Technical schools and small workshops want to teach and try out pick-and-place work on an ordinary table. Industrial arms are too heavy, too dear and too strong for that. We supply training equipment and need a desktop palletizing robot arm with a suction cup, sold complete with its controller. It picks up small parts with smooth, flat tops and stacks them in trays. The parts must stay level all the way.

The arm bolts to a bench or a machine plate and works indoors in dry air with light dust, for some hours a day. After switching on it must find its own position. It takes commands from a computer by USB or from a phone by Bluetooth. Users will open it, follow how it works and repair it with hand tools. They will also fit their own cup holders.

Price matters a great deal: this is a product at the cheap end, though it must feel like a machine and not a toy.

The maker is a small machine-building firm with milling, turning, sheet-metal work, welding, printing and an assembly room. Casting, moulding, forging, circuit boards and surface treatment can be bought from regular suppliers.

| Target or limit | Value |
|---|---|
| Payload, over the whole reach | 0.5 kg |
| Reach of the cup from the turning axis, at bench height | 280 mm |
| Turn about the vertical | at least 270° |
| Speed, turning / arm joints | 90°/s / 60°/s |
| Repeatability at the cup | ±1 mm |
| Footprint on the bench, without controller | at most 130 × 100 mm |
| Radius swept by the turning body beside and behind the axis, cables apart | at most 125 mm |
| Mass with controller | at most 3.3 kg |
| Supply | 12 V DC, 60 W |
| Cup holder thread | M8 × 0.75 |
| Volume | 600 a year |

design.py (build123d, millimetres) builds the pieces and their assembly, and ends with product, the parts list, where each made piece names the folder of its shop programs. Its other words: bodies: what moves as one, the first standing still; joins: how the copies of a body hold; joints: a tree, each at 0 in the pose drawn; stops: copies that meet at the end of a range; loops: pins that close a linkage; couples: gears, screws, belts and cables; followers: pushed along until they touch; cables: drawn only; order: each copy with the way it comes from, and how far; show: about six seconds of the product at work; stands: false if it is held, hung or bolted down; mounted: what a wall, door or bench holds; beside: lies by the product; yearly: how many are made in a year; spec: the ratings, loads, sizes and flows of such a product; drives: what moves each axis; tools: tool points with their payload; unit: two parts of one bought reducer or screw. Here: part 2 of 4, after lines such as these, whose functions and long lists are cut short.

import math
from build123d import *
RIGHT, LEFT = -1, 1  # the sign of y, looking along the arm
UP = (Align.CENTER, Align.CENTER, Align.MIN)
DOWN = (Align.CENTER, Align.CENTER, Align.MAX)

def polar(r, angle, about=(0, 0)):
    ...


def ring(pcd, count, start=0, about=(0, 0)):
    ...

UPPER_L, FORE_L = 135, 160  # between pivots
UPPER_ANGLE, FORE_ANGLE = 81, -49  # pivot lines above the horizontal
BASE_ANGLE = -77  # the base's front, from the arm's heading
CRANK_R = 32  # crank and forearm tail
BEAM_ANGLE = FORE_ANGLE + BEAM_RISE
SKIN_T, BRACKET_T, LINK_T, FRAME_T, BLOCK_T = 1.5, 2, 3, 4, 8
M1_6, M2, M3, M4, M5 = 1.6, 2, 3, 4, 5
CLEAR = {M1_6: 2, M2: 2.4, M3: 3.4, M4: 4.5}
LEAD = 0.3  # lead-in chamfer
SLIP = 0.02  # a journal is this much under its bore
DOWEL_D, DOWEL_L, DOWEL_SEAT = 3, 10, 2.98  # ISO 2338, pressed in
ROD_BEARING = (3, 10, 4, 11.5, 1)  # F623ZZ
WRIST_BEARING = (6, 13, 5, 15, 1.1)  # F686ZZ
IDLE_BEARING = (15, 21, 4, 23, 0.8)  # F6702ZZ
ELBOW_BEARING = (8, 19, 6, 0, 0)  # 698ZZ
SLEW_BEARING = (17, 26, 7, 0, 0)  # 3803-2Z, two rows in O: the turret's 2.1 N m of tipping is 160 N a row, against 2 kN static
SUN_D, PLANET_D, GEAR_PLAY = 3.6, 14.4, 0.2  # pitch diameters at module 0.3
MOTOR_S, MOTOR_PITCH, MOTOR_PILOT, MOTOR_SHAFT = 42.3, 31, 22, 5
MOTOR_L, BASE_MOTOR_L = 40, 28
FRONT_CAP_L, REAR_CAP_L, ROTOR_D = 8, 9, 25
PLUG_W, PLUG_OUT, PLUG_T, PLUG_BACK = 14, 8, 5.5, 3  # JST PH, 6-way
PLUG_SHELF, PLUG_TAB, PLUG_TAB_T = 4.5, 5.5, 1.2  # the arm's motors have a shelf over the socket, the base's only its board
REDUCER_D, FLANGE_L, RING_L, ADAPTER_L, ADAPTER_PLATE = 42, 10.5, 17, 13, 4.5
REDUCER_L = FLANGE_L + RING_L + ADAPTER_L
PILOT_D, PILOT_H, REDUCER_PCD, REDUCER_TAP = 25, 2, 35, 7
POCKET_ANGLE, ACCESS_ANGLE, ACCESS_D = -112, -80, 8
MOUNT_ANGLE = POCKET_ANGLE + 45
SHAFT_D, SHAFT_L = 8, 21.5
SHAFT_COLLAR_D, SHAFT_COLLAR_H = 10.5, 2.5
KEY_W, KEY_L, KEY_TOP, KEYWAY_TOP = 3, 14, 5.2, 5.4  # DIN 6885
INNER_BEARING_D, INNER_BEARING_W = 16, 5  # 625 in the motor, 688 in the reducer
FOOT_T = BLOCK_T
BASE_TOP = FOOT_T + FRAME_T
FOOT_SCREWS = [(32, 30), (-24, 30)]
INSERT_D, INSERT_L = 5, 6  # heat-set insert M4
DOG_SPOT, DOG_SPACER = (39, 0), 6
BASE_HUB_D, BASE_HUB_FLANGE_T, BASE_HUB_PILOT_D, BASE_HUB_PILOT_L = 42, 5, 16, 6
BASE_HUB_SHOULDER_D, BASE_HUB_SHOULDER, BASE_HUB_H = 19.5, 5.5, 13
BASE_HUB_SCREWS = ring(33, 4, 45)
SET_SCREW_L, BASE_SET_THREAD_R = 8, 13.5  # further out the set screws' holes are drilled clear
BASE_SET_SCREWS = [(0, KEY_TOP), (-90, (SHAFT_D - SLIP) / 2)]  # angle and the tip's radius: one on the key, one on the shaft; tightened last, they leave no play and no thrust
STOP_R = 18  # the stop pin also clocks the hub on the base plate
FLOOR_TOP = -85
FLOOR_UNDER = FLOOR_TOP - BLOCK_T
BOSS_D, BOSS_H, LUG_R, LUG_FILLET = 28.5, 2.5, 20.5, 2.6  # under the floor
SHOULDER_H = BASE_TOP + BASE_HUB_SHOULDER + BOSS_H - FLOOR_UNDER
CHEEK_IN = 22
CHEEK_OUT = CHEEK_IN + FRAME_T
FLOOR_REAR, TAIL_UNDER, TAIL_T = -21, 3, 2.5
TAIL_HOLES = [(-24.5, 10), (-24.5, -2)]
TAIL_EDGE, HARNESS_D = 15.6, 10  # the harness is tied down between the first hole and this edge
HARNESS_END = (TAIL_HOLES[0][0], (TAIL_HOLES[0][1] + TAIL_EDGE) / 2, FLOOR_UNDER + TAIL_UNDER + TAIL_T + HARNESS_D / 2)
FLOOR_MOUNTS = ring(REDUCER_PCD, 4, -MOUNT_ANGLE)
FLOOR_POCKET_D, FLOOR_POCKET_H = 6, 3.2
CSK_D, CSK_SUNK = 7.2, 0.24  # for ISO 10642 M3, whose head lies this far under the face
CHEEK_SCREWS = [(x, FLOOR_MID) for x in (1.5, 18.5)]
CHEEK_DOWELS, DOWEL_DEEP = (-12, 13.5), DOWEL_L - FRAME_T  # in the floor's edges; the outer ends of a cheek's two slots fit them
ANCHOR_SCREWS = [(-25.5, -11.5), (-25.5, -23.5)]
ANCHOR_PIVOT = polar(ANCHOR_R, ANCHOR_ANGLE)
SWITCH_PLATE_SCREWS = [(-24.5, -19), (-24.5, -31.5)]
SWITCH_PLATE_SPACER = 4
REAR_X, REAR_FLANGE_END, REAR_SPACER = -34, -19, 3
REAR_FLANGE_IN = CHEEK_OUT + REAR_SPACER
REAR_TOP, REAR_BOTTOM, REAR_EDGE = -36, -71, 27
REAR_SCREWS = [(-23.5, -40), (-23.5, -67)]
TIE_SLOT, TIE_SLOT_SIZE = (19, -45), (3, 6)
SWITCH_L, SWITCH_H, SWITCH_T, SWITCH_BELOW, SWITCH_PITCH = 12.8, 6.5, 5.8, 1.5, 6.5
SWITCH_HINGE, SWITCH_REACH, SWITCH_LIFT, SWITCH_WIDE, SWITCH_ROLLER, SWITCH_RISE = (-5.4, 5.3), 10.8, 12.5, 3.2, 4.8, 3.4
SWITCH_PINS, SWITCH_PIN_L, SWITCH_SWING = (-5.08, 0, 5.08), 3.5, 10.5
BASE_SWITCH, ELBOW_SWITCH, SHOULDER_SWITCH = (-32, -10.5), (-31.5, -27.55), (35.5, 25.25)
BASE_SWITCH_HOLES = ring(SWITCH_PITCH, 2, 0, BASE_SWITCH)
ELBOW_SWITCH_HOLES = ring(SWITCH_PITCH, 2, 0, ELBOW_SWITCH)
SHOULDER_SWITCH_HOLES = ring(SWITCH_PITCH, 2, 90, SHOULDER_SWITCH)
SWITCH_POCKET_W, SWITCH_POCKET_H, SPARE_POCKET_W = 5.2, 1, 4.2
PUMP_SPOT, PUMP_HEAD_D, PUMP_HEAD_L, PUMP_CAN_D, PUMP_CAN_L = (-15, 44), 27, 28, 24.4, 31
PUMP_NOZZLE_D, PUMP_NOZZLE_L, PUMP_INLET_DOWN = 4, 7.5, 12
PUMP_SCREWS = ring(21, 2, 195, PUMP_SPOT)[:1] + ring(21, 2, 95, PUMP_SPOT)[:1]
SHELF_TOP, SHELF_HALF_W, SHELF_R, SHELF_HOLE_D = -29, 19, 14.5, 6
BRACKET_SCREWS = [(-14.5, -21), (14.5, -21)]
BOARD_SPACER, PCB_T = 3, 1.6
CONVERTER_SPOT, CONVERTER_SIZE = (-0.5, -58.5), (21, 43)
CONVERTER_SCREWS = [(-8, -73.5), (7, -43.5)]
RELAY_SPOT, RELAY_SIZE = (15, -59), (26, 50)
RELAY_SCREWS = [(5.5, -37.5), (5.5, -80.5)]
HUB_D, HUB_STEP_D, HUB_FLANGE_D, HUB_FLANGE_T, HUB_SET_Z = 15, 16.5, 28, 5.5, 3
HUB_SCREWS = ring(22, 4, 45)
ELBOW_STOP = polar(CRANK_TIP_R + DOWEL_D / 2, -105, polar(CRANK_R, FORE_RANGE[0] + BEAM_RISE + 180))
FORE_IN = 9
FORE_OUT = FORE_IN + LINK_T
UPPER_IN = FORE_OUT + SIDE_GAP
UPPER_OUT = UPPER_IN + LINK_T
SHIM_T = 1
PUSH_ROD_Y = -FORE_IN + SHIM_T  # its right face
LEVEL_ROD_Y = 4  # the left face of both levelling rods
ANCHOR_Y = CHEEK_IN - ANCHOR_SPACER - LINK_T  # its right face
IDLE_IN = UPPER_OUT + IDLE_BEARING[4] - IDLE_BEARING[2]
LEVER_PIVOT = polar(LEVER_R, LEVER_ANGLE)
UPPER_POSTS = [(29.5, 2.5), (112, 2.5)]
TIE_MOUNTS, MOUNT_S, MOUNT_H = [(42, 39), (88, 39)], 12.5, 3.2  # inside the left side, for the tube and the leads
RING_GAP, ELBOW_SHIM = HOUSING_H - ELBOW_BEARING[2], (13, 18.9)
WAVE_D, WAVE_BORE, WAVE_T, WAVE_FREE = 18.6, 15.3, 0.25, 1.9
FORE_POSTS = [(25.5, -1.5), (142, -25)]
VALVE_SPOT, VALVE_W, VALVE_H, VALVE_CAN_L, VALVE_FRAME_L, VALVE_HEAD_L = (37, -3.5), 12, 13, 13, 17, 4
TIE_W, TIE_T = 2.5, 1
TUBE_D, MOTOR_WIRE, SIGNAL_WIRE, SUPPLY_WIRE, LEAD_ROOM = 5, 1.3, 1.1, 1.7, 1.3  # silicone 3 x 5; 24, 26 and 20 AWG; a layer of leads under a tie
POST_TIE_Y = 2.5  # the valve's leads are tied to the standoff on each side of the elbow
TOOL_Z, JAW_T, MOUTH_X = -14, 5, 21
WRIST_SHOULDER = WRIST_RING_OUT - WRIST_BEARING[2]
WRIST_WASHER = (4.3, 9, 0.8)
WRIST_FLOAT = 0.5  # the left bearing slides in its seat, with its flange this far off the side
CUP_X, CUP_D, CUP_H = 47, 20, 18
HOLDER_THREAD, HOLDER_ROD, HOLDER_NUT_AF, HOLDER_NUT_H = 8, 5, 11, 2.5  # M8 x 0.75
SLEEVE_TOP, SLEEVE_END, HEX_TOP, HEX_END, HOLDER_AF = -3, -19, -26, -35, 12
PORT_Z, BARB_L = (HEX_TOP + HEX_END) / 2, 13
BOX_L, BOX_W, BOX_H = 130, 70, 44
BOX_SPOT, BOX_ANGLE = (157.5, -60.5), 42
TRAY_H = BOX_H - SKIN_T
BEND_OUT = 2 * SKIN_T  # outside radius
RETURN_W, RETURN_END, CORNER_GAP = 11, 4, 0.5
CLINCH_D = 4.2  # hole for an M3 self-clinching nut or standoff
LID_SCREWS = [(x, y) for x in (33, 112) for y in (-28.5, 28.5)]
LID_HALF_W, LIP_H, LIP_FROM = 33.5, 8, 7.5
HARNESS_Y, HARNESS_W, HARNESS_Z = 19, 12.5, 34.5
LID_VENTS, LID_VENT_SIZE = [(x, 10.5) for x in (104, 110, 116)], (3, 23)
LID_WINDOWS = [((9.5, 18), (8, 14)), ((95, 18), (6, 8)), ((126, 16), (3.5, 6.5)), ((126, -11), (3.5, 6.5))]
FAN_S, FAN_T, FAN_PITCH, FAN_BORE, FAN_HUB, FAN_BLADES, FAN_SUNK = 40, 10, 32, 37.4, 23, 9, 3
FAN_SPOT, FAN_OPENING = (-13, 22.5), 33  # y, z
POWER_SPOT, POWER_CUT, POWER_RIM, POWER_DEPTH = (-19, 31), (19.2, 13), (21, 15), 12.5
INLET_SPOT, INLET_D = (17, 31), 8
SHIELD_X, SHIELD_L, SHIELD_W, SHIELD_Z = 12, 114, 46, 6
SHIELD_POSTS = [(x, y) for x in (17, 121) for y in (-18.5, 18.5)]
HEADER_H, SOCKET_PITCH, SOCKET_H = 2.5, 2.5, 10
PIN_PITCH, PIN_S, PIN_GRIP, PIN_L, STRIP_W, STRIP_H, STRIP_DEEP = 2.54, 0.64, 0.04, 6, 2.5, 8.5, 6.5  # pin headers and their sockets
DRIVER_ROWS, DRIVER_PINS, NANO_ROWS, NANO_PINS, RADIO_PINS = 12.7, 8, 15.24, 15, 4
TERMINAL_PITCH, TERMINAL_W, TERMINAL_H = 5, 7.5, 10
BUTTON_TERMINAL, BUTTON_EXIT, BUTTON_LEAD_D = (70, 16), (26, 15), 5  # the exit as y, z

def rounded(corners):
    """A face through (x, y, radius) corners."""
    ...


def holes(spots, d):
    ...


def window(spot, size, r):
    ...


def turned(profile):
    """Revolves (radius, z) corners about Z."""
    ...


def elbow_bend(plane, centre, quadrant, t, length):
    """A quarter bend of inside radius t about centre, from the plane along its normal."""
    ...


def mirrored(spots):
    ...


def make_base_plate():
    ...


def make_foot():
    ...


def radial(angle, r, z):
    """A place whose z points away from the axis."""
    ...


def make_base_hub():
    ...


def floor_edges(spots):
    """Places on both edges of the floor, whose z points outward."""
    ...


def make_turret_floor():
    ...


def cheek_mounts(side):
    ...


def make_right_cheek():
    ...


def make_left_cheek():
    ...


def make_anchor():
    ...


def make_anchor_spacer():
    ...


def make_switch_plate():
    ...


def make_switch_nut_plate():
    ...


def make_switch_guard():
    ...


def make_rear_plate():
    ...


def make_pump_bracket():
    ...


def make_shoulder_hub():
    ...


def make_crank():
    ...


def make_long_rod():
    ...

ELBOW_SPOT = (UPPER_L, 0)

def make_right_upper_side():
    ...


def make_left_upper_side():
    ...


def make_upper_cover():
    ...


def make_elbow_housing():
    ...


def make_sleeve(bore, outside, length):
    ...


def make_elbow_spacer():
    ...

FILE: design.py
def make_controller_lid():
    t, r, w = SKIN_T, BEND_OUT, LID_HALF_W
    edge, low, notch = w - CORNER_GAP, BOX_H - LIP_H, HARNESS_Z + HARNESS_W / 2 - 1
    with BuildPart() as lid:
        with BuildSketch(Plane.XY.offset(TRAY_H)):
            add(rounded([(r, edge, 0), (r + 1, edge, 0), (r + 1, w, 0), (BOX_L, w, 1), (BOX_L, -w, 1), (r, -w, 1), (r, -26, 0.5), (-3, -26, 1), (-3, LIP_FROM - 2.5, 1),
                         (8, LIP_FROM - 2.5, 1), (8, LIP_FROM, 1), (r, LIP_FROM, 0)]))
            for spot in LID_VENTS:
                window(spot, LID_VENT_SIZE, 1.4)
            for spot, size in LID_WINDOWS:
                window(spot, size, 1)
            with Locations(*LID_SCREWS):
                Circle(CLEAR[M3] / 2, mode=Mode.SUBTRACT)
        extrude(amount=t)
        elbow_bend(Plane.XZ.offset(-edge), (r, BOX_H - r), (-1, 1), t, edge - LIP_FROM)
        with BuildSketch(Plane.YZ):
            add(rounded([(LIP_FROM, BOX_H - r, 0), (LIP_FROM, low, 0.5), (HARNESS_Y - HARNESS_W / 2, low, 0.5), (HARNESS_Y - HARNESS_W / 2, notch, 1), (HARNESS_Y + HARNESS_W / 2, notch, 1),
                         (HARNESS_Y + HARNESS_W / 2, low, 0.5), (edge, low, 0.5), (edge, BOX_H - r, 0)]))
        extrude(amount=t)
    return lid.part


def make_stepper_shield():
    with BuildPart() as board:
        with BuildSketch():
            with Locations((SHIELD_X + SHIELD_L / 2, 0)):
                Rectangle(SHIELD_L, SHIELD_W)
        extrude(amount=PCB_T)
        holes(SHIELD_POSTS, 3.2)
    return board.part


# ---------------------------------------------------------------- bought: fasteners and bearings

CAP_HEADS = {M1_6: (3, 1.6, 1.5), M2: (3.8, 2, 1.5), M3: (5.5, 3, 2.5), M4: (7, 4, 3)}  # diameter, height, key
BUTTON_HEADS = {M3: (5.7, 1.65, 2), M4: (7.6, 2.2, 2.5), M5: (9.5, 2.75, 3)}


def socket(key, top, deep):
    with BuildSketch(Plane.XY.offset(top)) as hexagon:
        RegularPolygon(key / 2, 6, major_radius=False)
    extrude(hexagon.sketch, amount=-deep, mode=Mode.SUBTRACT)


def shank(d, length):
    return [(0, -length), (0.38 * d, -length), (d / 2, 0.12 * d - length)]


def make_cap_screw(d, length):
    head, high, key = CAP_HEADS[d]
    with BuildPart() as screw:
        turned(shank(d, length) + [(d / 2, 0), (head / 2, 0), (head / 2, 0.9 * high), (head / 2 - 0.1 * high, high), (0, high)])
        socket(key, high, 0.55 * high)
    return screw.part


def make_button_screw(d, length):
    head, high, key = BUTTON_HEADS[d]
    with BuildPart() as screw:
        with BuildSketch(Plane.XZ):
            with BuildLine():
                Polyline((0.62 * key, high), (0, high), *shank(d, length), (d / 2, 0), (head / 2, 0), (head / 2, 0.15 * high))
                RadiusArc((head / 2, 0.15 * high), (0.62 * key, high), -0.6 * head)
            make_face()
        revolve(axis=Axis.Z)
        socket(key, high, 0.6 * high)
    return screw.part


def make_sunk_screw(length):
    with BuildPart() as screw:
        turned(shank(M3, length) + [(M3 / 2, -1.86), (3.36, 0), (0, 0)])
        socket(2, 0, 1.3)
    return screw.part


def make_set_screw(length):
    with BuildPart() as screw:
        turned(shank(M3, length) + [(M3 / 2, 0), (0, 0)])
        socket(1.5, 0, 1.5)
    return screw.part


STANDOFF_AF, STANDOFF_TAP = 5.5, 8


def make_standoff(length):
    with BuildPart() as post:
        with BuildSketch():
            RegularPolygon(STANDOFF_AF / 2, 6, major_radius=False)
        extrude(amount=length)
        with Locations(Location((0, 0, length)), Location((0, 0, 0), (180, 0, 0))):
            Cylinder(M3 / 2, STANDOFF_TAP, align=DOWN, mode=Mode.SUBTRACT)
    return post.part


def make_spacer(length):
    return make_sleeve(3.2, 6, length)


def make_dowel():
    with BuildPart() as pin:
        Cylinder(DOWEL_D / 2, DOWEL_L, align=UP)
        chamfer(pin.edges().filter_by(GeomType.CIRCLE), LEAD)
    return pin.part


def wave(d):
    """Three waves, pressed from WAVE_FREE down to the gap."""
    swing = (RING_GAP - WAVE_T) / 2
    return Edge.make_spline([(*polar(d / 2, angle), swing * (1 + math.cos(math.radians(3 * angle)))) for angle in range(0, 360, 10)], periodic=True)


def make_wave_washer():
    with BuildPart() as washer:
        extrude(Face.make_surface_from_curves(wave(WAVE_BORE), wave(WAVE_D)), amount=WAVE_T, dir=(0, 0, 1))
    return washer.part


def make_foot_insert():
    with BuildPart() as insert:
        Cylinder(INSERT_D / 2, INSERT_L, align=DOWN)
        Hole(M4 / 2)
    return insert.part


def make_clinch_nut():
    with BuildPart() as nut:
        turned([(M3 / 2, -0.9), (CLINCH_D / 2, -0.9), (CLINCH_D / 2, 0), (3.15, 0), (3.15, 1.5), (M3 / 2, 1.5)])
    return nut.part


def race_d(bearing):
    return bearing[0] + 0.32 * (bearing[1] - bearing[0])


def make_inner_ring(bearing):
    return make_sleeve(bearing[0], race_d(bearing), bearing[2])


def make_outer_ring(bearing):
    """With balls and recessed shields. The flange lies at the top."""
    bore, outside, width, flange, flange_w = bearing
    r0, r1, r = race_d(bearing) / 2 + 0.15, outside / 2 - 0.12 * (outside - bore), outside / 2
    rim = [(r, width - flange_w), (flange / 2, width - flange_w), (flange / 2, width)] if flange else [(r, width - 0.3), (r - 0.3, width)]
    with BuildPart() as outer:
        turned([(r0, 0.3), (r1, 0.3), (r1, 0), (r - 0.2, 0), (r, 0.2), *rim, (r1, width), (r1, width - 0.3), (r0, width - 0.3)])
    return outer.part


# ---------------------------------------------------------------- bought: gearmotors
# The reducer's origin is the middle of its output face, the motor's the middle of its own face; shafts point to +z.

MOTOR_CORNERS = ring(MOTOR_PITCH * math.sqrt(2), 4, 45)
ACCESS = Location((0, 0, ADAPTER_PLATE + 1.5 - REDUCER_L), (0, 0, ACCESS_ANGLE)) * Location((REDUCER_D / 2 - 3, 0, 0), (0, 90, 0))
PLANET_SPOTS = ring(SUN_D + PLANET_D, 3)
GEAR_TOP, GEAR_W = -FLANGE_L - 5, 10


def motor_block(top, length, corner):
    with BuildSketch(Plane.XY.offset(top)) as square:
        Rectangle(MOTOR_S, MOTOR_S)
        chamfer(square.vertices(), corner)
        fillet(square.vertices(), 2)
    extrude(square.sketch, amount=-length)


def make_reducer_flange():
    with BuildPart() as flange:
        Cylinder(REDUCER_D / 2, FLANGE_L, align=DOWN)
        Cylinder(PILOT_D / 2 - SLIP, PILOT_H, align=UP)
        chamfer(flange.edges().sort_by(Axis.Z)[-1], LEAD)
        Hole(INNER_BEARING_D / 2)
        with Locations((0, 0, -1.5)), PolarLocations(REDUCER_D / 2, 4, POCKET_ANGLE):  # pockets for the tie screws
            Box(13, 7, FLANGE_L - 3.5, align=DOWN, mode=Mode.SUBTRACT)
        with Locations((0, 0, -FLANGE_L)), PolarLocations(REDUCER_PCD / 2, 4, POCKET_ANGLE):
            Cylinder(M3 / 2, 2, align=UP, mode=Mode.SUBTRACT)
        with PolarLocations(REDUCER_PCD / 2, 4, MOUNT_ANGLE):
            Cylinder(M3 / 2, REDUCER_TAP, align=DOWN, mode=Mode.SUBTRACT)
    return flange.part


def make_reducer_ring():
    with BuildPart() as gear:
        with Locations((0, 0, -FLANGE_L)):
            Cylinder(REDUCER_D / 2, RING_L, align=DOWN)
            Hole(SUN_D / 2 + PLANET_D)
            with PolarLocations(REDUCER_PCD / 2, 4, POCKET_ANGLE):  # tie screws
                Cylinder(M3 / 2, 2, align=UP)
                with Locations((0, 0, 2)):
                    Cylinder(2.75, 3, align=UP)
    return gear.part


def make_reducer_adapter():
    with BuildPart() as adapter:
        with Locations((0, 0, -FLANGE_L - RING_L)):
            Cylinder(REDUCER_D / 2, ADAPTER_L - ADAPTER_PLATE, align=DOWN)
            with Locations(*MOTOR_CORNERS):
                Cylinder(3.2, ADAPTER_L, align=DOWN, mode=Mode.SUBTRACT)
        motor_block(ADAPTER_PLATE - REDUCER_L, ADAPTER_PLATE, 3.5)
        holes([(0, 0)], MOTOR_PILOT)
        with Locations(*[(x, y, -REDUCER_L) for x, y in MOTOR_CORNERS]):
            Cylinder(M3 / 2, ADAPTER_PLATE, align=UP, mode=Mode.SUBTRACT)
        with Locations(ACCESS):
            Cylinder(ACCESS_D / 2, 20, mode=Mode.SUBTRACT)
    return adapter.part


def make_access_plug():
    with BuildPart() as plug:
        with Locations(ACCESS):
            Cylinder(ACCESS_D / 2, 3.4, align=UP)
    return plug.part


KEY_AT = Plane((SHAFT_D / 2 - 1.8, 0, SHAFT_L - 2 - KEY_L / 2), (0, 0, 1), (1, 0, 0))


def make_output_shaft():
    """Planet carrier, shaft and key."""
    r, collar = (SHAFT_D - SLIP) / 2, SHAFT_COLLAR_D / 2
    with BuildPart() as shaft:
        turned([(0, GEAR_TOP + 0.5), (14, GEAR_TOP + 0.5), (14, -FLANGE_L - 0.5), (r, -FLANGE_L - 0.5), (r, PILOT_H - 0.4), (collar, PILOT_H - 0.4), (collar, SHAFT_COLLAR_H),
                (r, SHAFT_COLLAR_H), (r, SHAFT_L - 0.5), (r - 0.5, SHAFT_L), (0, SHAFT_L)])
        with Locations(*[(x, y, GEAR_TOP + 0.5) for x, y in PLANET_SPOTS]):
            Cylinder(2, GEAR_W + 1, align=DOWN)
        with BuildSketch(KEY_AT):
            SlotOverall(KEY_L, KEY_W - SLIP)
        extrude(amount=KEY_TOP - KEY_AT.origin.X)
    return shaft.part


def make_planet():
    return make_sleeve(4, PLANET_D - GEAR_PLAY, GEAR_W)


def make_motor_front_cap():
    with BuildPart() as cap:
        motor_block(0, FRONT_CAP_L, 4)
        Cylinder(MOTOR_PILOT / 2, 2, align=UP)
        with Locations((0, 0, -FRONT_CAP_L)):  # room for the windings
            Cylinder(18, FRONT_CAP_L - 4, align=UP, mode=Mode.SUBTRACT)
        Hole(INNER_BEARING_D / 2)
        with Locations(*MOTOR_CORNERS):  # the screws that hold it to the adapter
            Cylinder(M3 / 2, ADAPTER_PLATE, align=UP)
            with Locations((0, 0, ADAPTER_PLATE)):
                Cylinder(2.75, 3, align=UP)
    return cap.part


def make_motor_stator(length):
    with BuildPart() as stator:
        motor_block(-FRONT_CAP_L, length - FRONT_CAP_L - REAR_CAP_L, 6.5)
        holes([(0, 0)], ROTOR_D + 0.4)
        holes(MOTOR_CORNERS, M3)
    return stator.part


def make_motor_rear_cap(length, out, thick):
    with BuildPart() as cap:
        motor_block(REAR_CAP_L - length, REAR_CAP_L, 4)
        chamfer(cap.faces().sort_by(Axis.Z)[0].edges(), 0.6)
        with Locations((-MOTOR_S / 2 + 1, 0, PLUG_BACK - length)):  # shelf or board over the socket
            Box(out + 1, PLUG_W, thick, align=(Align.MAX, Align.CENTER, Align.MAX))
        with Locations((0, 0, REAR_CAP_L - length)):
            Cylinder(18, 2.5, align=DOWN, mode=Mode.SUBTRACT)
            Cylinder(INNER_BEARING_D / 2, REAR_CAP_L - 1.5, align=DOWN, mode=Mode.SUBTRACT)
        holes([(0, 0)], 9.5)
        with Locations(*[Location((x, y, -length), (180, 0, 0)) for x, y in MOTOR_CORNERS]):
            CounterBoreHole(M3 / 2, 3, 2.2)
    return cap.part


def make_motor_screw(length):
    with BuildPart() as screw:
        turned([(0, FRONT_CAP_L + 2.2 - length), (M3 / 2, FRONT_CAP_L + 2.2 - length), (M3 / 2, 0), (2.7, 0), (2.7, 1.2), (1.8, 2), (0, 2)])
        with Locations(Location((0, 0, 2), 0), Location((0, 0, 2), 90)):
            Box(3, 0.7, 1.2, align=DOWN, mode=Mode.SUBTRACT)
    return screw.part


def make_motor_plug(length):
    """JST PH socket with its keyed plug."""
    with BuildPart() as plug:
        with Locations((-MOTOR_S / 2, 0, PLUG_BACK - length)):
            Box(PLUG_OUT - 2.5, PLUG_W, PLUG_T, align=(Align.MAX, Align.CENTER, Align.MIN))
            with Locations((0, 0, 0.5)):
                Box(PLUG_OUT, PLUG_W - 1.5, PLUG_T - 1, align=(Align.MAX, Align.CENTER, Align.MIN))
    return plug.part


def make_motor_rotor(length):
    """Rotor, shaft, clamp collar and sun pinion."""
    r, sun_top = MOTOR_SHAFT / 2 - SLIP, REDUCER_L + GEAR_TOP
    with BuildPart() as rotor:
        turned([(0, 1 - length), (r, 1 - length), (r, REAR_CAP_L - length), (ROTOR_D / 2, REAR_CAP_L - length), (ROTOR_D / 2, -FRONT_CAP_L), (r, -FRONT_CAP_L), (r, 3),
                (7, 3), (7, ADAPTER_L - 0.5), (SUN_D / 2, ADAPTER_L - 0.5), (SUN_D / 2, sun_top), (0, sun_top)])
    return rotor.part


# ---------------------------------------------------------------- bought: switches, vacuum parts and modules

def make_switch_case():
    top = SWITCH_H - SWITCH_BELOW
    with BuildPart() as case:
        with Locations((0, top - SWITCH_H / 2, 0)):
            Box(SWITCH_L, SWITCH_H, SWITCH_T, align=UP)
        chamfer(case.edges().filter_by(Axis.Z), 0.4)
        holes(ring(SWITCH_PITCH, 2), CLEAR[M1_6])
        with Locations((*SWITCH_HINGE, SWITCH_T / 2)):
            Cylinder(0.6, SWITCH_WIDE, mode=Mode.SUBTRACT)
        with Locations(*[(x, -SWITCH_BELOW - SWITCH_PIN_L / 2, SWITCH_T / 2) for x in SWITCH_PINS]):
            Box(0.5, SWITCH_PIN_L, 1.2)
    return case.part


def make_switch_lever():
    with BuildPart() as lever:
        with Locations(Location((*SWITCH_HINGE, SWITCH_T / 2), (0, 0, SWITCH_LIFT))):
            Cylinder(0.6, SWITCH_WIDE)
            with Locations((SWITCH_REACH / 2, 0, 0)):
                Box(SWITCH_REACH, 0.3, SWITCH_WIDE)
            with Locations(*[(SWITCH_REACH, SWITCH_RISE / 2 + 0.3, side * (SWITCH_WIDE / 2 - 0.15)) for side in (-1, 1)]):
                Box(2, SWITCH_RISE + 0.9, 0.3)
            with Locations((SWITCH_REACH, SWITCH_RISE, 0)):
                Cylinder(SWITCH_ROLLER / 2, SWITCH_WIDE - 0.6)
    return lever.part


PUMP_TAPS = [(x - PUMP_SPOT[0], y - PUMP_SPOT[1]) for x, y in PUMP_SCREWS]
PUMP_INLET_ANGLE, PUMP_INLET_R = -120, 19


def make_pump_head():
    r = PUMP_HEAD_D / 2
    with BuildPart() as head:
        turned([(0, 0), (r, 0), (r, -5), (r - 0.8, -5), (r - 0.8, -6), (r, -6), (r, -PUMP_HEAD_L), (0, -PUMP_HEAD_L)])
        Cylinder(PUMP_NOZZLE_D / 2, PUMP_NOZZLE_L, align=UP)
        with Locations((0, 0, PUMP_NOZZLE_L)):
            Cylinder(1, PUMP_NOZZLE_L + 4, align=DOWN, mode=Mode.SUBTRACT)
        with Locations(Location((0, 0, -PUMP_INLET_DOWN), (0, 0, PUMP_INLET_ANGLE)) * Location((PUMP_INLET_R, 0, 0), (0, 90, 0))):
            Cylinder(PUMP_NOZZLE_D / 2, 7, align=DOWN)
            Cylinder(1, 10, align=DOWN, mode=Mode.SUBTRACT)
        with Locations(*PUMP_TAPS):
            Cylinder(M2 / 2, 4.5, align=DOWN, mode=Mode.SUBTRACT)
    return head.part


def make_pump_motor():
    with BuildPart() as motor:
        with Locations((0, 0, -PUMP_HEAD_L)):
            Cylinder(PUMP_CAN_D / 2, PUMP_CAN_L, align=DOWN)
        fillet(motor.edges().sort_by(Axis.Z)[0], 1)
        with Locations((0, 0, -PUMP_HEAD_L - 12)), PolarLocations(PUMP_CAN_D / 2, 2, 150):  # the magnets' stakes
            Box(1.6, 3, 9, mode=Mode.SUBTRACT)
        with Locations((0, 0, -PUMP_HEAD_L - PUMP_CAN_L)), PolarLocations(PUMP_CAN_D / 2, 4, 30):  # the end cap's crimps
            Box(2.4, 2.5, 1.5, align=UP, mode=Mode.SUBTRACT)
        with Locations((0, 0, -PUMP_HEAD_L - PUMP_CAN_L)), PolarLocations(8, 2):  # solder tags
            Box(2, 0.5, 2, align=DOWN)
    return motor.part


VALVE_L = VALVE_CAN_L + VALVE_FRAME_L + VALVE_HEAD_L
VALVE_NOZZLE_L, VALVE_BORE = 6, 1.6


def make_valve_body():
    """Lies on z = 0, along x."""
    with BuildPart() as body:
        with Locations(Location((0, 0, VALVE_W / 2), (0, 90, 0))):
            Cylinder(VALVE_W / 2, VALVE_CAN_L, align=UP)
        fillet(body.edges().sort_by(Axis.X)[0], 2.5)
        with Locations((VALVE_CAN_L, 0, 0)):
            Box(VALVE_FRAME_L, VALVE_W, VALVE_H, align=(Align.MIN, Align.CENTER, Align.MIN))
        with Locations(Location((0, 0, VALVE_H / 2), (0, 90, 0))):  # the vent, past the plunger
            Cylinder(VALVE_BORE / 2, VALVE_L, align=UP, mode=Mode.SUBTRACT)
    return body.part


def make_valve_head():
    with BuildPart() as head:
        with Locations((VALVE_L - VALVE_HEAD_L, 0, 0)):
            Box(VALVE_HEAD_L, VALVE_W + 2, VALVE_H, align=(Align.MIN, Align.CENTER, Align.MIN))
        with Locations(Location((VALVE_L, 0, VALVE_H / 2), (0, 90, 0))):
            Cylinder(1.75, VALVE_NOZZLE_L, align=UP)
            Cylinder(VALVE_BORE / 2, 2 * VALVE_NOZZLE_L, mode=Mode.SUBTRACT)
    return head.part


def make_tie(loop, head):
    """A cable tie drawn tight round a section in XY."""
    with BuildPart() as tie:
        with BuildSketch():
            add(offset(rounded(loop), TIE_T, mode=Mode.PRIVATE))
        extrude(amount=TIE_W / 2, both=True)
        with Locations(head):
            Box(4.5, 4.5, 4.5)
        with BuildSketch():
            add(rounded(loop))
        extrude(amount=4.5, both=True, mode=Mode.SUBTRACT)
    return tie.part


def valve_loop(high, r):
    half, strip = VALVE_W / 2, 5  # half widths of the valve and of the strip under the window
    return [(-strip, -LINK_T, 0), (strip, -LINK_T, 0), (half, 0, 0), (half, high, r), (-half, high, r), (-half, 0, 0)]


def make_can_tie():
    return make_tie(valve_loop(VALVE_W, VALVE_W / 2 - 0.01), (VALVE_W / 2 + 2.25, 3.5))


def make_frame_tie():
    return make_tie(valve_loop(VALVE_H, 0), (VALVE_W / 2 + 2.25, VALVE_H - 3))


def make_bundle_tie(length, width):
    """Round a bundle of this section."""
    corners = [(x * length / 2, y * width / 2, min(length, width) / 2 - 0.1) for x, y in ((1, 1), (-1, 1), (-1, -1), (1, -1))]
    return make_tie(corners, (-length / 2 - 2.25, 0))


def make_post_tie():
    """Round a standoff and two leads that run along its upper flat."""
    corner, flat = STANDOFF_AF / math.sqrt(3), STANDOFF_AF / 2
    loop = [(corner, 0, 0), (corner / 2, flat + LEAD_ROOM, 0.5), (-corner / 2, flat + LEAD_ROOM, 0.5), (-corner, 0, 0), (-corner / 2, -flat, 0), (corner / 2, -flat, 0)]
    return make_tie(loop, (-corner - 2.25, 0))


MOUNT_ROOF, MOUNT_ROOF_T = 6, 1


def make_tie_mount():
    """The tie runs along y under its roof."""
    with BuildPart() as mount:
        Box(MOUNT_S, MOUNT_S, MOUNT_H - MOUNT_ROOF_T - TIE_T - 0.2, align=UP)
        Box(MOUNT_ROOF, MOUNT_ROOF, MOUNT_H, align=UP)
        with Locations((0, 0, MOUNT_H - MOUNT_ROOF_T)):
            Box(TIE_W + 0.5, MOUNT_S, TIE_T + 0.2, align=DOWN, mode=Mode.SUBTRACT)
    return mount.part

def make_mount_tie():
    """Round a mount's roof, the leads on it and the tube on them; y is up from the roof."""
    half, top = MOUNT_ROOF / 2, LEAD_ROOM + TUBE_D
    return make_tie([(-half, -MOUNT_ROOF_T, 0), (half, -MOUNT_ROOF_T, 0), (half, top, TUBE_D / 2), (-half, top, TUBE_D / 2)], (-half - 2.25, 2.5))


def make_plate_tie():
    """Through the rear plate's slot and round its edge."""
    near, far, slot, edge = REAR_X + BRACKET_T, REAR_X - 5.5, TIE_SLOT[0] + TIE_SLOT_SIZE[0] / 2, REAR_EDGE
    return make_tie([(near, slot, 0), (near, edge, 0), (far, edge, 2), (far, slot, 2)], (far - 2.25, (slot + edge) / 2))


def make_tail_tie():
    """Up through the hole in the floor's tail, over the harness and down round the tail's edge; x is across the turret, y up from the harness's middle."""
    r, hole, edge = HARNESS_D / 2, TAIL_HOLES[0][1] + TIE_T / 2 - HARNESS_END[1], TAIL_EDGE - HARNESS_END[1]
    return make_tie([(hole, -r - TAIL_T, 0), (edge, -r - TAIL_T, 0), (edge, 0.3 - r, 0), (r, -2, 1), (r, r, r - 0.1), (-r, r, r - 0.1), (-r, -2, 1), (hole, 1 - r, 0)], (0, r + 2.25))


def make_holder_sleeve():
    with BuildPart() as sleeve:
        with Locations((0, 0, SLEEVE_TOP)):
            Cylinder(HOLDER_THREAD / 2, SLEEVE_TOP - SLEEVE_END, align=DOWN)
        chamfer(sleeve.edges().sort_by(Axis.Z)[-1], 0.4)
        with BuildSketch(Plane.XY.offset(TOOL_Z)):
            RegularPolygon(HOLDER_NUT_AF / 2, 6, major_radius=False)
        extrude(amount=-HOLDER_NUT_H)
        Hole(HOLDER_ROD / 2)
    return sleeve.part


def make_holder_stem():
    with BuildPart() as stem:
        turned([(0, 0), (3, 0), (3.5, -0.5), (3.5, SLEEVE_TOP), (HOLDER_ROD / 2, SLEEVE_TOP), (HOLDER_ROD / 2, HEX_TOP), (3, HEX_TOP), (3, HEX_END - 3), (4, HEX_END - 3),
                (3, HEX_END - 6), (0, HEX_END - 6)])
        with BuildSketch(Plane.XY.offset(HEX_TOP)):
            RegularPolygon(HOLDER_AF / 2, 6, major_radius=False)
        extrude(amount=HEX_END - HEX_TOP)
        with Locations((0, 0, PORT_Z)):
            Cylinder(1.25, 20, align=DOWN, mode=Mode.SUBTRACT)
            Cylinder(1, 2 * HOLDER_AF, rotation=(90, 0, 0), mode=Mode.SUBTRACT)
    return stem.part


def make_holder_spring():
    wire, turns = 0.8, 4
    with BuildPart() as spring:
        with BuildLine() as coil:
            Helix((SLEEVE_END - HEX_TOP - wire) / turns, SLEEVE_END - HEX_TOP - wire, HOLDER_ROD / 2 + 0.7, center=(0, 0, HEX_TOP + wire / 2))
        with BuildSketch(Plane(coil.line @ 0, z_dir=coil.line % 0)):
            Circle(wire / 2)
        sweep(is_frenet=True)
    return spring.part


def make_holder_barb():
    with BuildPart() as barb:
        turned([(1, 1.5), (2, 1.5), (2, BARB_L - 3), (2.4, BARB_L - 3), (1.6, BARB_L), (1, BARB_L)])
        with BuildSketch(Plane.XY.offset(1.5)):
            RegularPolygon(3.2, 6, major_radius=False)
            Circle(1, mode=Mode.SUBTRACT)
        extrude(amount=3)
    return barb.part


def make_holder_nut():
    with BuildPart() as nut:
        with BuildSketch():
            RegularPolygon(HOLDER_NUT_AF / 2, 6, major_radius=False)
            Circle(HOLDER_THREAD / 2, mode=Mode.SUBTRACT)
        extrude(amount=HOLDER_NUT_H)
    return nut.part


def make_suction_cup():
    r, neck = CUP_D / 2, 2.7  # the neck is stretched over the stem by a tenth, and seals there
    with BuildPart() as cup:
        turned([(neck, 0), (7, 0), (7.5, -0.5), (7.5, -7), (6, -8), (9, -10.5), (9, -11.5), (6, -13.5), (r, 0.7 - CUP_H), (r, -CUP_H), (r - 0.8, -CUP_H),
                (4.6, -13.5), (7.8, -11), (4, -8), (4, -3), (neck, -3)])
    return cup.part


def blocks(*boxes):
    """Upright boxes, each (x, y, z), (length, width, height)."""
    for spot, size in boxes:
        with Locations(spot):
            Box(*size, align=UP)


def make_block(*size):
    with BuildPart() as block:
        Box(*size, align=UP)
        chamfer(block.faces().sort_by(Axis.Z)[-1].edges(), 0.4)
    return block.part


def make_capacitor():
    with BuildPart() as can:
        Cylinder(4, 10, align=UP)
        fillet(can.edges().sort_by(Axis.Z)[-1], 0.6)
    return can.part


def make_module_board(size, screws):
    with BuildPart() as board:
        Box(*size, PCB_T, align=UP)
        holes(screws, 3.2)
    return board.part


def make_terminal_block(poles):
    with BuildPart() as block:
        Box(poles * TERMINAL_PITCH + 0.5, TERMINAL_W, TERMINAL_H, align=UP)
        with Locations((0, 0, TERMINAL_H)), GridLocations(TERMINAL_PITCH, 0, poles, 1):
            Cylinder(1.8, 1.5, align=DOWN, mode=Mode.SUBTRACT)
    return block.part


def pin_header(x, pins):
    """A row along y, with its bar on z = 0."""
    with Locations((x, 0, 0)):
        Box(STRIP_W, pins * PIN_PITCH - 0.1, HEADER_H, align=UP)
        with GridLocations(0, PIN_PITCH, 1, pins):
            Box(PIN_S, PIN_S, PIN_L, align=DOWN)


def make_plug_in(size, rows, pins):
    with BuildPart() as module:
        blocks(((0, 0, HEADER_H), (*size, PCB_T)))
        for side in (-1, 1):
            pin_header(side * rows / 2, pins)
    return module.part


def make_pin_socket(pins):
    with BuildPart() as strip:
        Box(STRIP_W, pins * PIN_PITCH, STRIP_H, align=UP)
        with Locations((0, 0, STRIP_H)), GridLocations(0, PIN_PITCH, 1, pins):
            Box(PIN_S - PIN_GRIP, PIN_S - PIN_GRIP, STRIP_DEEP, align=DOWN, mode=Mode.SUBTRACT)
    return strip.part


def make_socket(poles):
    """JST XH socket with its keyed plug; the poles lie along x."""
    length = (poles - 1) * SOCKET_PITCH
    with BuildPart() as housing:
        blocks(((0, 0.5, 0), (length + 4.9, 5.75, 7)), ((0, 0, 7), (length + 3.2, 4.1, SOCKET_H - 7)))
        with Locations(*[(side * length / 2, -2.4, 3) for side in (-1, 1)]):  # key slots
            Box(1, 1.2, 4, align=UP, mode=Mode.SUBTRACT)
    return housing.part


def make_heat_sink():
    with BuildPart() as sink:
        Box(9, 9, 7, align=UP)
        with Locations(*[(0, y, 1.5) for y in (-3, -1, 1, 3)]):
            Box(9, 1, 7, align=UP, mode=Mode.SUBTRACT)
    return sink.part


def make_radio():
    with BuildPart() as radio:
        blocks(((12, 0, HEADER_H), (27, 13, PCB_T)), ((12, 0, HEADER_H + PCB_T), (6, 6, 1)))
        pin_header(0, RADIO_PINS)
    return radio.part


def make_fan_frame():
    with BuildPart() as frame:
        with BuildSketch():
            RectangleRounded(FAN_S, FAN_S, 3.5)
            Circle(FAN_BORE / 2, mode=Mode.SUBTRACT)
        extrude(amount=FAN_T)
        Cylinder(FAN_HUB / 2, 2, align=UP)
        with PolarLocations((FAN_HUB + FAN_BORE) / 4, 4):
            Box((FAN_BORE - FAN_HUB) / 2 + 1.5, 2.5, 2, align=UP)
        with Locations((0, 0, FAN_T)), GridLocations(FAN_PITCH, FAN_PITCH, 2, 2):
            CounterBoreHole(1.75, 3, FAN_SUNK)
        Cylinder(1.5, FAN_T - 2, align=UP)
    return frame.part


def make_fan_rotor():
    low, high = 2.4, FAN_T - 0.5
    with BuildPart() as rotor:
        with Locations((0, 0, low)):
            Cylinder(FAN_HUB / 2, high - low, align=UP)
        fillet(rotor.edges().group_by(Axis.Z)[-1], 0.8)
        with Locations((0, 0, (low + high) / 2)), PolarLocations((FAN_HUB + FAN_BORE) / 4 - 1, FAN_BLADES):
            Box((FAN_BORE - FAN_HUB) / 2, 8.5, 0.7, rotation=(42, 0, 0))
        Cylinder(1.53, FAN_T - 1.9, align=UP, mode=Mode.SUBTRACT)
        with Locations((0, 0, high)):  # the gate's dimple
            Cylinder(1.25, 0.4, align=DOWN, mode=Mode.SUBTRACT)
    return rotor.part


POWER_TABS, POWER_TAB_L = (0, 7), 7.5


def make_power_switch():
    with BuildPart() as switch:
        blocks(((0, 0, 0), (*POWER_RIM, 2)), ((0, 0, -POWER_DEPTH), (POWER_CUT[0] - 0.3, POWER_CUT[1] - 0.3, POWER_DEPTH)),
               *[((x, 0, -POWER_DEPTH - POWER_TAB_L), (0.8, 4.8, POWER_TAB_L)) for x in POWER_TABS])
        with BuildSketch(Plane.XZ):
            end = POWER_CUT[0] / 2 - 0.2
            for side in (-1, 1):  # snap wedges
                add(rounded([(side * end, -SKIN_T, 0), (side * (end + 0.7), -SKIN_T - 0.4, 0), (side * end, -8, 0)]))
        extrude(amount=2.8, both=True)
        with BuildSketch(Plane.XZ):  # rocker
            add(rounded([(-8, 2, 0), (8, 2, 0), (8, 5, 0), (0, 2.6, 0), (-8, 2.6, 0)]))
        extrude(amount=5.5, both=True)
    return switch.part


def make_exit_bush():
    """Snaps into a hole of the inlet's size."""
    bore, neck = BUTTON_LEAD_D / 2 + 0.1, INLET_D / 2
    with BuildPart() as bush:
        turned([(bore, -7), (neck - 0.3, -7), (neck + 0.5, -SKIN_T - 0.4), (neck, -SKIN_T), (neck, 0), (neck + 1.5, 0), (neck + 1.5, 1.5), (bore, 1.5)])
    return bush.part


def make_stop_button():
    with BuildPart() as button:
        turned([(0, 0), (11, 0), (11, 12), (20, 14), (20, 20), (16, 24), (0, 25)])
    return button.part


INLET_L = 13


def make_inlet():
    with BuildPart() as inlet:
        turned([(0, -INLET_L), (3.25, -INLET_L), (3.25, -8), (INLET_D / 2, -8), (INLET_D / 2, 0), (5, 0), (5, 2), (2.85, 2), (2.85, -7), (1, -7), (1, 0), (0, 0)])
    return inlet.part


def make_inlet_nut():
    with BuildPart() as nut:
        with BuildSketch():
            RegularPolygon(13 / 2, 6, major_radius=False)
            Circle(INLET_D / 2, mode=Mode.SUBTRACT)
        extrude(amount=4)
    return nut.part


# ---------------------------------------------------------------- places
# Side frames lie in the arm's plane: x forward, y up, z to the right.

BASE = Rot(0, 0, BASE_ANGLE)
TURRET = Pos(0, 0, SHOULDER_H)
SIDE = TURRET * Rot(90, 0, 0)
UPPER = SIDE * Rot(0, 0, UPPER_ANGLE)
CRANK = SIDE * Rot(0, 0, BEAM_ANGLE + 180)
ELBOW = SIDE * Pos(*polar(UPPER_L, UPPER_ANGLE))
FORE = ELBOW * Rot(0, 0, BEAM_ANGLE)
WRIST = ELBOW * Pos(*polar(FORE_L, FORE_ANGLE))
PUSH_ROD = SIDE * Pos(*polar(CRANK_R, BEAM_ANGLE + 180)) * Rot(0, 0, UPPER_ANGLE)
LEVEL_ROD = SIDE * Pos(*ANCHOR_PIVOT) * Rot(0, 0, UPPER_ANGLE)
FORE_ROD = ELBOW * Pos(*LEVER_PIVOT) * Rot(0, 0, FORE_ANGLE)
TOOL = WRIST * Rot(-90, 0, 0)
CUP = TOOL * Pos(CUP_X, 0, 0)
BOX = Pos(*BOX_SPOT) * Rot(0, 0, BOX_ANGLE)
SHIELD = BOX * Pos(0, 0, SHIELD_Z + PCB_T)
PLUGGED = SHIELD * Pos(0, 0, STRIP_H)
FLIP = Rot(180, 0, 0)
SIDES = (RIGHT, LEFT)


def at(frame, spot, y, face=RIGHT, turn=0):
    """A place in a side frame, at world y, with its z toward that side."""
    return frame * Location((*spot, -y), (0, 0, turn)) * (FLIP if face == LEFT else Location())


def pairs(frame, spots, y):
    """The same spots on both sides, facing out: first the right ones."""
    return [at(frame, s, side * y, side) for side in SIDES for s in spots]


def wall(spot, x, way):
    """A place on an end wall of the controller, with its z along way * x."""
    return BOX * Plane((x, *spot), (0, 1, 0), (way, 0, 0)).location


O = (0, 0)
REDUCERS = [at(SIDE, O, -CHEEK_OUT, LEFT), at(SIDE, O, CHEEK_OUT, RIGHT, 180)]  # elbow drive, shoulder drive
MOTORS = [at(SIDE, O, -CHEEK_OUT - REDUCER_L, LEFT), at(SIDE, O, CHEEK_OUT + REDUCER_L, RIGHT)]
OUTPUTS = [at(CRANK, O, -CHEEK_OUT, LEFT, 90), at(UPPER, O, CHEEK_OUT, RIGHT, 90)]
HUBS = [at(CRANK, O, HUB_FLANGE_T - FORE_IN, RIGHT, 90), at(UPPER, O, UPPER_IN - HUB_FLANGE_T, LEFT, 90)]
BASE_HUB = BASE * Location((0, 0, BASE_TOP), 180)
FLOOR = TURRET * Pos(0, 0, FLOOR_UNDER)
BASE_REDUCER = TURRET * Pos(0, 0, FLOOR_TOP) * FLIP
BASE_MOTOR = BASE_REDUCER * Pos(0, 0, -REDUCER_L)
BASE_OUTPUT = BASE * Rot(0, 0, 180) * BASE_REDUCER
ROD_EYES = ([at(PUSH_ROD, (x, 0), PUSH_ROD_Y, LEFT) for x in (0, UPPER_L)] + [at(LEVEL_ROD, (x, 0), LEVEL_ROD_Y) for x in (0, UPPER_L)]
            + [at(FORE_ROD, O, LEVEL_ROD_Y), at(FORE_ROD, (FORE_L, 0), LEVEL_ROD_Y - LINK_T, LEFT)])  # where an inner ring bears, z toward the screw's head
HOUSINGS = pairs(UPPER, [ELBOW_SPOT], UPPER_OUT)
SWITCH_PLATE_Y = SWITCH_PLATE_SPACER + FRAME_T - CHEEK_IN  # its left face
SWITCHES = [TURRET * Pos(*BASE_SWITCH, FLOOR_UNDER + TAIL_UNDER) * Rot(0, 180, 0), at(SIDE, ELBOW_SWITCH, SWITCH_PLATE_Y + SWITCH_T), at(UPPER, SHOULDER_SWITCH, UPPER_IN - SWITCH_T, LEFT, -90)]
WRIST_RINGS = [at(WRIST, O, -WRIST_SHOULDER), at(WRIST, O, WRIST_SHOULDER + WRIST_FLOAT, LEFT)]
MOUNTS = [at(UPPER, s, UPPER_IN) for s in TIE_MOUNTS]
PUMP = TURRET * Pos(*PUMP_SPOT, SHELF_TOP - BRACKET_T)
VALVE = at(FORE, VALVE_SPOT, FORE_OUT, LEFT)
MODULE_Y = CHEEK_OUT + BOARD_SPACER
CONVERTER = at(SIDE, CONVERTER_SPOT, -MODULE_Y)
RELAY = at(SIDE, RELAY_SPOT, MODULE_Y, LEFT)
PORTS = [CUP * Location((0, side * HOLDER_AF / 2, PORT_Z), (-90 * side, 0, 0)) for side in SIDES]
FAN = wall(FAN_SPOT, 0, -1)
LOOP_TIE = UPPER * Plane((-11, 63, 7.7), (0.55, 0.83, 0), (0.8, -0.53, -0.33)).location

if __name__ == "__main__":
    cap6, cap8, cap10, cap12 = (make_cap_screw(M3, length) for length in (6, 8, 10, 12))
    cap5, tiny10, tiny12, dowel = make_cap_screw(M3, 5), make_cap_screw(M1_6, 10), make_cap_screw(M1_6, 12), make_dowel()
    button8, button12 = make_button_screw(M3, 8), make_button_screw(M3, 12)
    washer, wrist_washer, spacer3, shim = make_sleeve(3.2, 7, 0.5), make_sleeve(*WRIST_WASHER), make_spacer(BOARD_SPACER), make_sleeve(3.1, 6, SHIM_T)
    foot, hub, long_rod, housing, elbow_spacer = make_foot(), make_shoulder_hub(), make_long_rod(), make_elbow_housing(), make_elbow_spacer()
    flange, gear_ring, adapter, access_plug, output, planet = make_reducer_flange(), make_reducer_ring(), make_reducer_adapter(), make_access_plug(), make_output_shaft(), make_planet()
    front_cap, stator, rear_cap = make_motor_front_cap(), make_motor_stator(MOTOR_L), make_motor_rear_cap(MOTOR_L, PLUG_SHELF, PLUG_BACK)
    rotor, motor_plug, motor_screw, base_motor_screw = make_motor_rotor(MOTOR_L), make_motor_plug(MOTOR_L), make_motor_screw(MOTOR_L), make_motor_screw(BASE_MOTOR_L)
    output_bearing, motor_bearing = make_sleeve(SHAFT_D + 0.04, INNER_BEARING_D, INNER_BEARING_W), make_sleeve(MOTOR_SHAFT + 0.02, INNER_BEARING_D, INNER_BEARING_W)
    rod_inner, rod_outer = make_inner_ring(ROD_BEARING), make_outer_ring(ROD_BEARING)
    elbow_inner, elbow_outer, wrist_inner, wrist_outer = make_inner_ring(ELBOW_BEARING), make_outer_ring(ELBOW_BEARING), make_inner_ring(WRIST_BEARING), make_outer_ring(WRIST_BEARING)
    upper_post, fore_post, shield_post = make_standoff(2 * UPPER_IN), make_standoff(2 * FORE_IN), make_sleeve(M3, CLINCH_D, SHIELD_Z)
    foot_screw, big8, elbow_screw, pump_screw = make_button_screw(M4, 10), make_cap_screw(M4, 8), make_button_screw(M5, 8), make_cap_screw(M2, 6)
    sunk8, reducer_screw, set_screw = make_sunk_screw(8), make_sunk_screw(10), make_set_screw(SET_SCREW_L)
    nut_plate, tie_mount, mount_tie, post_tie = make_switch_nut_plate(), make_tie_mount(), make_mount_tie(), make_post_tie()
    anchor_spacer, switch_spacer, motor_socket, clinch_nut = make_anchor_spacer(), make_spacer(SWITCH_PLATE_SPACER), make_socket(4), make_clinch_nut()
    switch_case, switch_lever, barb, seal, capacitor = make_switch_case(), make_switch_lever(), make_holder_barb(), make_sleeve(2, 8, 1.5), make_capacitor()
    terminal, driver, heat_sink = make_terminal_block(3), make_plug_in((15.2, 20.3), DRIVER_ROWS, DRIVER_PINS), make_heat_sink()
    driver_socket, nano_socket, foot_insert, supply_terminal = make_pin_socket(DRIVER_PINS), make_pin_socket(NANO_PINS), make_foot_insert(), make_terminal_block(2)
    OUTPUT_BEARINGS, BASE_MOTOR_BEARINGS, MOTOR_BEARINGS = (-3.5, -FLANGE_L), (-3.5, 1.5 - BASE_MOTOR_L), (-3.5, 1.5 - MOTOR_L)

    assembly = Compound(children=[
        BASE * Pos(0, 0, FOOT_T) * make_base_plate(),  # Base plate-1
        *[BASE * place * foot for place in (Location(), Pos(0, 0, FOOT_T) * FLIP)],  # Foot
        *[BASE * Pos(*s, FOOT_T) * foot_insert for s in mirrored(FOOT_SCREWS)],  # Foot insert
        *[BASE * Pos(*s, BASE_TOP) * foot_screw for s in mirrored(FOOT_SCREWS)],  # Foot screw
        BASE_HUB * make_base_hub(),  # Base hub-1
        *[BASE_HUB * radial(angle, tip + SET_SCREW_L, BASE_HUB_FLANGE_T / 2) * set_screw for angle, tip in BASE_SET_SCREWS],  # Base set screw
        BASE_HUB * Pos(-STOP_R, 0, (BASE_HUB_FLANGE_T - DOWEL_L) / 2) * dowel,  # Stop pin-1
        *[BASE * Pos(*s, FOOT_T) * FLIP * washer for s in BASE_HUB_SCREWS],  # Base hub washer
        *[BASE * Pos(*s, FOOT_T - 0.5) * FLIP * cap8 for s in BASE_HUB_SCREWS],  # Base hub screw
        BASE * Pos(*DOG_SPOT, BASE_TOP) * make_spacer(DOG_SPACER),  # Home dog spacer-1
        BASE * Pos(*DOG_SPOT, BASE_TOP + DOG_SPACER) * cap10,  # Home dog-1
        BASE_HUB * Pos(0, 0, BASE_HUB_SHOULDER) * make_inner_ring(SLEW_BEARING),  # Slewing bearing inner ring-1
        FLOOR * Pos(0, 0, -BOSS_H) * make_outer_ring(SLEW_BEARING),  # Slewing bearing outer ring-1

        FLOOR * make_turret_floor(),  # Turret floor-1
        *[FLOOR * Pos(*s, FLOOR_POCKET_H) * FLIP * cap10 for s in FLOOR_MOUNTS],  # Floor screw
        *[FLOOR * place * Pos(0, 0, -DOWEL_DEEP) * dowel for place in floor_edges(CHEEK_DOWELS)],  # Cheek dowel
        BASE_REDUCER * flange,  # Base reducer flange-1
        BASE_REDUCER * gear_ring,  # Base reducer ring gear-1
        BASE_REDUCER * adapter,  # Base reducer adapter-1
        BASE_REDUCER * access_plug,  # Base reducer plug-1
        *[BASE_REDUCER * Pos(0, 0, z) * output_bearing for z in OUTPUT_BEARINGS],  # Base reducer bearing
        BASE_OUTPUT * output,  # Base reducer carrier-1
        *[BASE_OUTPUT * Pos(*s, GEAR_TOP - GEAR_W) * planet for s in PLANET_SPOTS],  # Base reducer planet
        BASE_MOTOR * front_cap,  # Base motor front cap-1
        BASE_MOTOR * make_motor_stator(BASE_MOTOR_L),  # Base motor stator-1
        BASE_MOTOR * make_motor_rear_cap(BASE_MOTOR_L, PLUG_TAB, PLUG_TAB_T),  # Base motor rear cap-1
        BASE_MOTOR * make_motor_plug(BASE_MOTOR_L),  # Base motor plug-1
        BASE_MOTOR * make_motor_rotor(BASE_MOTOR_L),  # Base motor rotor-1
        *[BASE_MOTOR * Pos(0, 0, z) * motor_bearing for z in BASE_MOTOR_BEARINGS],  # Base motor bearing
        *[BASE_MOTOR * Pos(*s, 2.2 - BASE_MOTOR_L) * FLIP * base_motor_screw for s in MOTOR_CORNERS],  # Base motor tie rod

        at(SIDE, O, -CHEEK_IN) * make_right_cheek(),  # Right cheek-1
        at(SIDE, O, CHEEK_OUT) * make_left_cheek(),  # Left cheek-1
        *[place * cap10 for place in pairs(SIDE, CHEEK_SCREWS, CHEEK_OUT)],  # Cheek screw
        *[at(SIDE, s, side * (CHEEK_IN + CSK_SUNK), -side) * reducer_screw for side in SIDES for s in cheek_mounts(side)],  # Reducer screw
        *[place * flange for place in REDUCERS],  # Reducer flange
        *[place * gear_ring for place in REDUCERS],  # Reducer ring gear
        *[place * adapter for place in REDUCERS],  # Reducer adapter
        *[place * access_plug for place in REDUCERS],  # Reducer plug
        *[place * Pos(0, 0, z) * output_bearing for place in REDUCERS for z in OUTPUT_BEARINGS],  # Reducer bearing
        *[place * output for place in OUTPUTS],  # Reducer carrier
        *[place * Pos(*s, GEAR_TOP - GEAR_W) * planet for place in OUTPUTS for s in PLANET_SPOTS],  # Reducer planet
        *[place * front_cap for place in MOTORS],  # Motor front cap
        *[place * stator for place in MOTORS],  # Motor stator
        *[place * rear_cap for place in MOTORS],  # Motor rear cap
        *[place * motor_plug for place in MOTORS],  # Motor plug
        *[place * rotor for place in MOTORS],  # Motor rotor
        *[place * Pos(0, 0, z) * motor_bearing for place in MOTORS for z in MOTOR_BEARINGS],  # Motor bearing
        *[place * Pos(*s, 2.2 - MOTOR_L) * FLIP * motor_screw for place in MOTORS for s in MOTOR_CORNERS],  # Motor tie rod

        TURRET * make_rear_plate(),  # Rear plate-1
        *[at(SIDE, s, -CHEEK_OUT) * make_spacer(REAR_SPACER) for s in REAR_SCREWS],  # Rear plate spacer
        *[at(SIDE, s, -REAR_FLANGE_IN - BRACKET_T) * cap10 for s in REAR_SCREWS],  # Rear plate screw
        TURRET * Pos(0, 0, TIE_SLOT[1]) * make_plate_tie(),  # Rear plate tie-1
        TURRET * Plane.YZ.shift_origin((0, *HARNESS_END[1:])).offset(HARNESS_END[0]).location * make_tail_tie(),  # Tail tie-1
        LOOP_TIE * make_bundle_tie(7, 12),  # Loop tie-1
        at(SIDE, O, ANCHOR_Y + LINK_T) * make_anchor(),  # Anchor-1
        *[at(SIDE, s, CHEEK_IN) * anchor_spacer for s in ANCHOR_SCREWS],  # Anchor spacer
        *[at(SIDE, s, CHEEK_OUT, LEFT) * cap8 for s in ANCHOR_SCREWS],  # Anchor screw
        *[at(SIDE, s, ANCHOR_Y) * button8 for s in ANCHOR_SCREWS],  # Anchor spacer screw
        at(SIDE, O, SWITCH_PLATE_Y) * make_switch_plate(),  # Switch plate-1
        at(SIDE, ELBOW_STOP, -FORE_IN) * dowel,  # Stop pin-2
        *[at(SIDE, s, -CHEEK_IN, LEFT) * switch_spacer for s in SWITCH_PLATE_SCREWS],  # Switch plate spacer
        *[at(SIDE, s, -CHEEK_OUT) * cap12 for s in SWITCH_PLATE_SCREWS],  # Switch plate screw
        TURRET * Pos(0, 0, FLOOR_UNDER + TAIL_UNDER - SWITCH_T - BRACKET_T) * make_switch_guard(),  # Switch guard-1
        *[place * switch_case for place in SWITCHES],  # Home switch
        *[place * switch_lever for place in SWITCHES],  # Home switch lever
        *[place * Pos(0, 0, -SKIN_T) * nut_plate for place in SWITCHES[1:]],  # Switch nut plate
        *[FLOOR * Pos(*s, TAIL_UNDER + TAIL_T) * tiny10 for s in BASE_SWITCH_HOLES],  # Base switch screw
        *[at(SIDE, s, SWITCH_PLATE_Y - FRAME_T) * tiny12 for s in ELBOW_SWITCH_HOLES],  # Elbow switch screw
        *[at(UPPER, s, UPPER_OUT - SWITCH_POCKET_H, LEFT) * tiny10 for s in SHOULDER_SWITCH_HOLES],  # Switch screw

        TURRET * make_pump_bracket(),  # Pump bracket-1
        *[at(SIDE, s, CHEEK_OUT + BRACKET_T, LEFT) * cap6 for s in BRACKET_SCREWS],  # Bracket screw
        PUMP * make_pump_head(),  # Pump head-1
        PUMP * make_pump_motor(),  # Pump motor-1
        *[TURRET * Pos(*s, SHELF_TOP) * pump_screw for s in PUMP_SCREWS],  # Pump screw
        *[at(SIDE, s, side * CHEEK_OUT, side) * spacer3 for side, spots in zip(SIDES, (CONVERTER_SCREWS, RELAY_SCREWS)) for s in spots],  # Module spacer
        *[at(SIDE, s, side * (MODULE_Y + PCB_T), side) * cap8 for side, spots in zip(SIDES, (CONVERTER_SCREWS, RELAY_SCREWS)) for s in spots],  # Module screw
        CONVERTER * make_module_board(CONVERTER_SIZE, [(x - CONVERTER_SPOT[0], z - CONVERTER_SPOT[1]) for x, z in CONVERTER_SCREWS]),  # Converter board-1
        *[CONVERTER * Pos(x, z, PCB_T) * capacitor for x, z in ((-1, 17), (1.5, -17))],  # Converter capacitor
        CONVERTER * Pos(2.5, -5.5, PCB_T) * make_block(12, 12, 7),  # Converter coil-1
        CONVERTER * Pos(4, 6.5, PCB_T) * make_block(10, 9, 4.5),  # Converter chip-1
        CONVERTER * Pos(-7, -3, PCB_T) * make_block(4.5, 9.5, 9),  # Converter trimmer-1
        RELAY * make_module_board(RELAY_SIZE, [(x - RELAY_SPOT[0], RELAY_SPOT[1] - z) for x, z in RELAY_SCREWS]),  # Relay board-1
        RELAY * Pos(2.5, 7, PCB_T) * make_block(15.5, 19, 15.5),  # Relay-1
        RELAY * Pos(2.5, 21, PCB_T) * terminal,  # Relay load terminal-1
        RELAY * Pos(2.5, -21, PCB_T) * terminal,  # Relay input terminal-1

        *[place * hub for place in HUBS],  # Shoulder hub
        *[place * Pos(*s) * FLIP * button8 for place in HUBS for s in HUB_SCREWS],  # Hub screw
        *[place * radial(180, (SHAFT_D - SLIP) / 2 + SET_SCREW_L, HUB_SET_Z) * set_screw for place in HUBS],  # Set screw
        at(CRANK, O, -FORE_OUT, LEFT) * make_crank(),  # Crank-1
        at(UPPER, O, -IDLE_IN) * make_inner_ring(IDLE_BEARING),  # Idle bearing inner ring-1
        at(UPPER, O, -IDLE_IN) * make_outer_ring(IDLE_BEARING),  # Idle bearing outer ring-1
        at(UPPER, O, -UPPER_IN) * make_right_upper_side(),  # Right upper side-1
        at(UPPER, O, UPPER_OUT) * make_left_upper_side(),  # Left upper side-1
        *[at(UPPER, s, UPPER_IN) * upper_post for s in UPPER_POSTS],  # Upper standoff
        *[place * cap8 for place in pairs(UPPER, UPPER_POSTS, UPPER_OUT)],  # Upper standoff screw
        *[place * tie_mount for place in MOUNTS],  # Tie mount
        *[place * Plane((0, 0, MOUNT_H), (0, -1, 0), (-1, 0, 0)).location * mount_tie for place in MOUNTS],  # Mount tie
        *[at(frame, spot, POST_TIE_Y) * post_tie for frame, spot in ((UPPER, UPPER_POSTS[1]), (FORE, FORE_POSTS[0]))],  # Post tie
        UPPER * make_upper_cover(),  # Upper cover-1
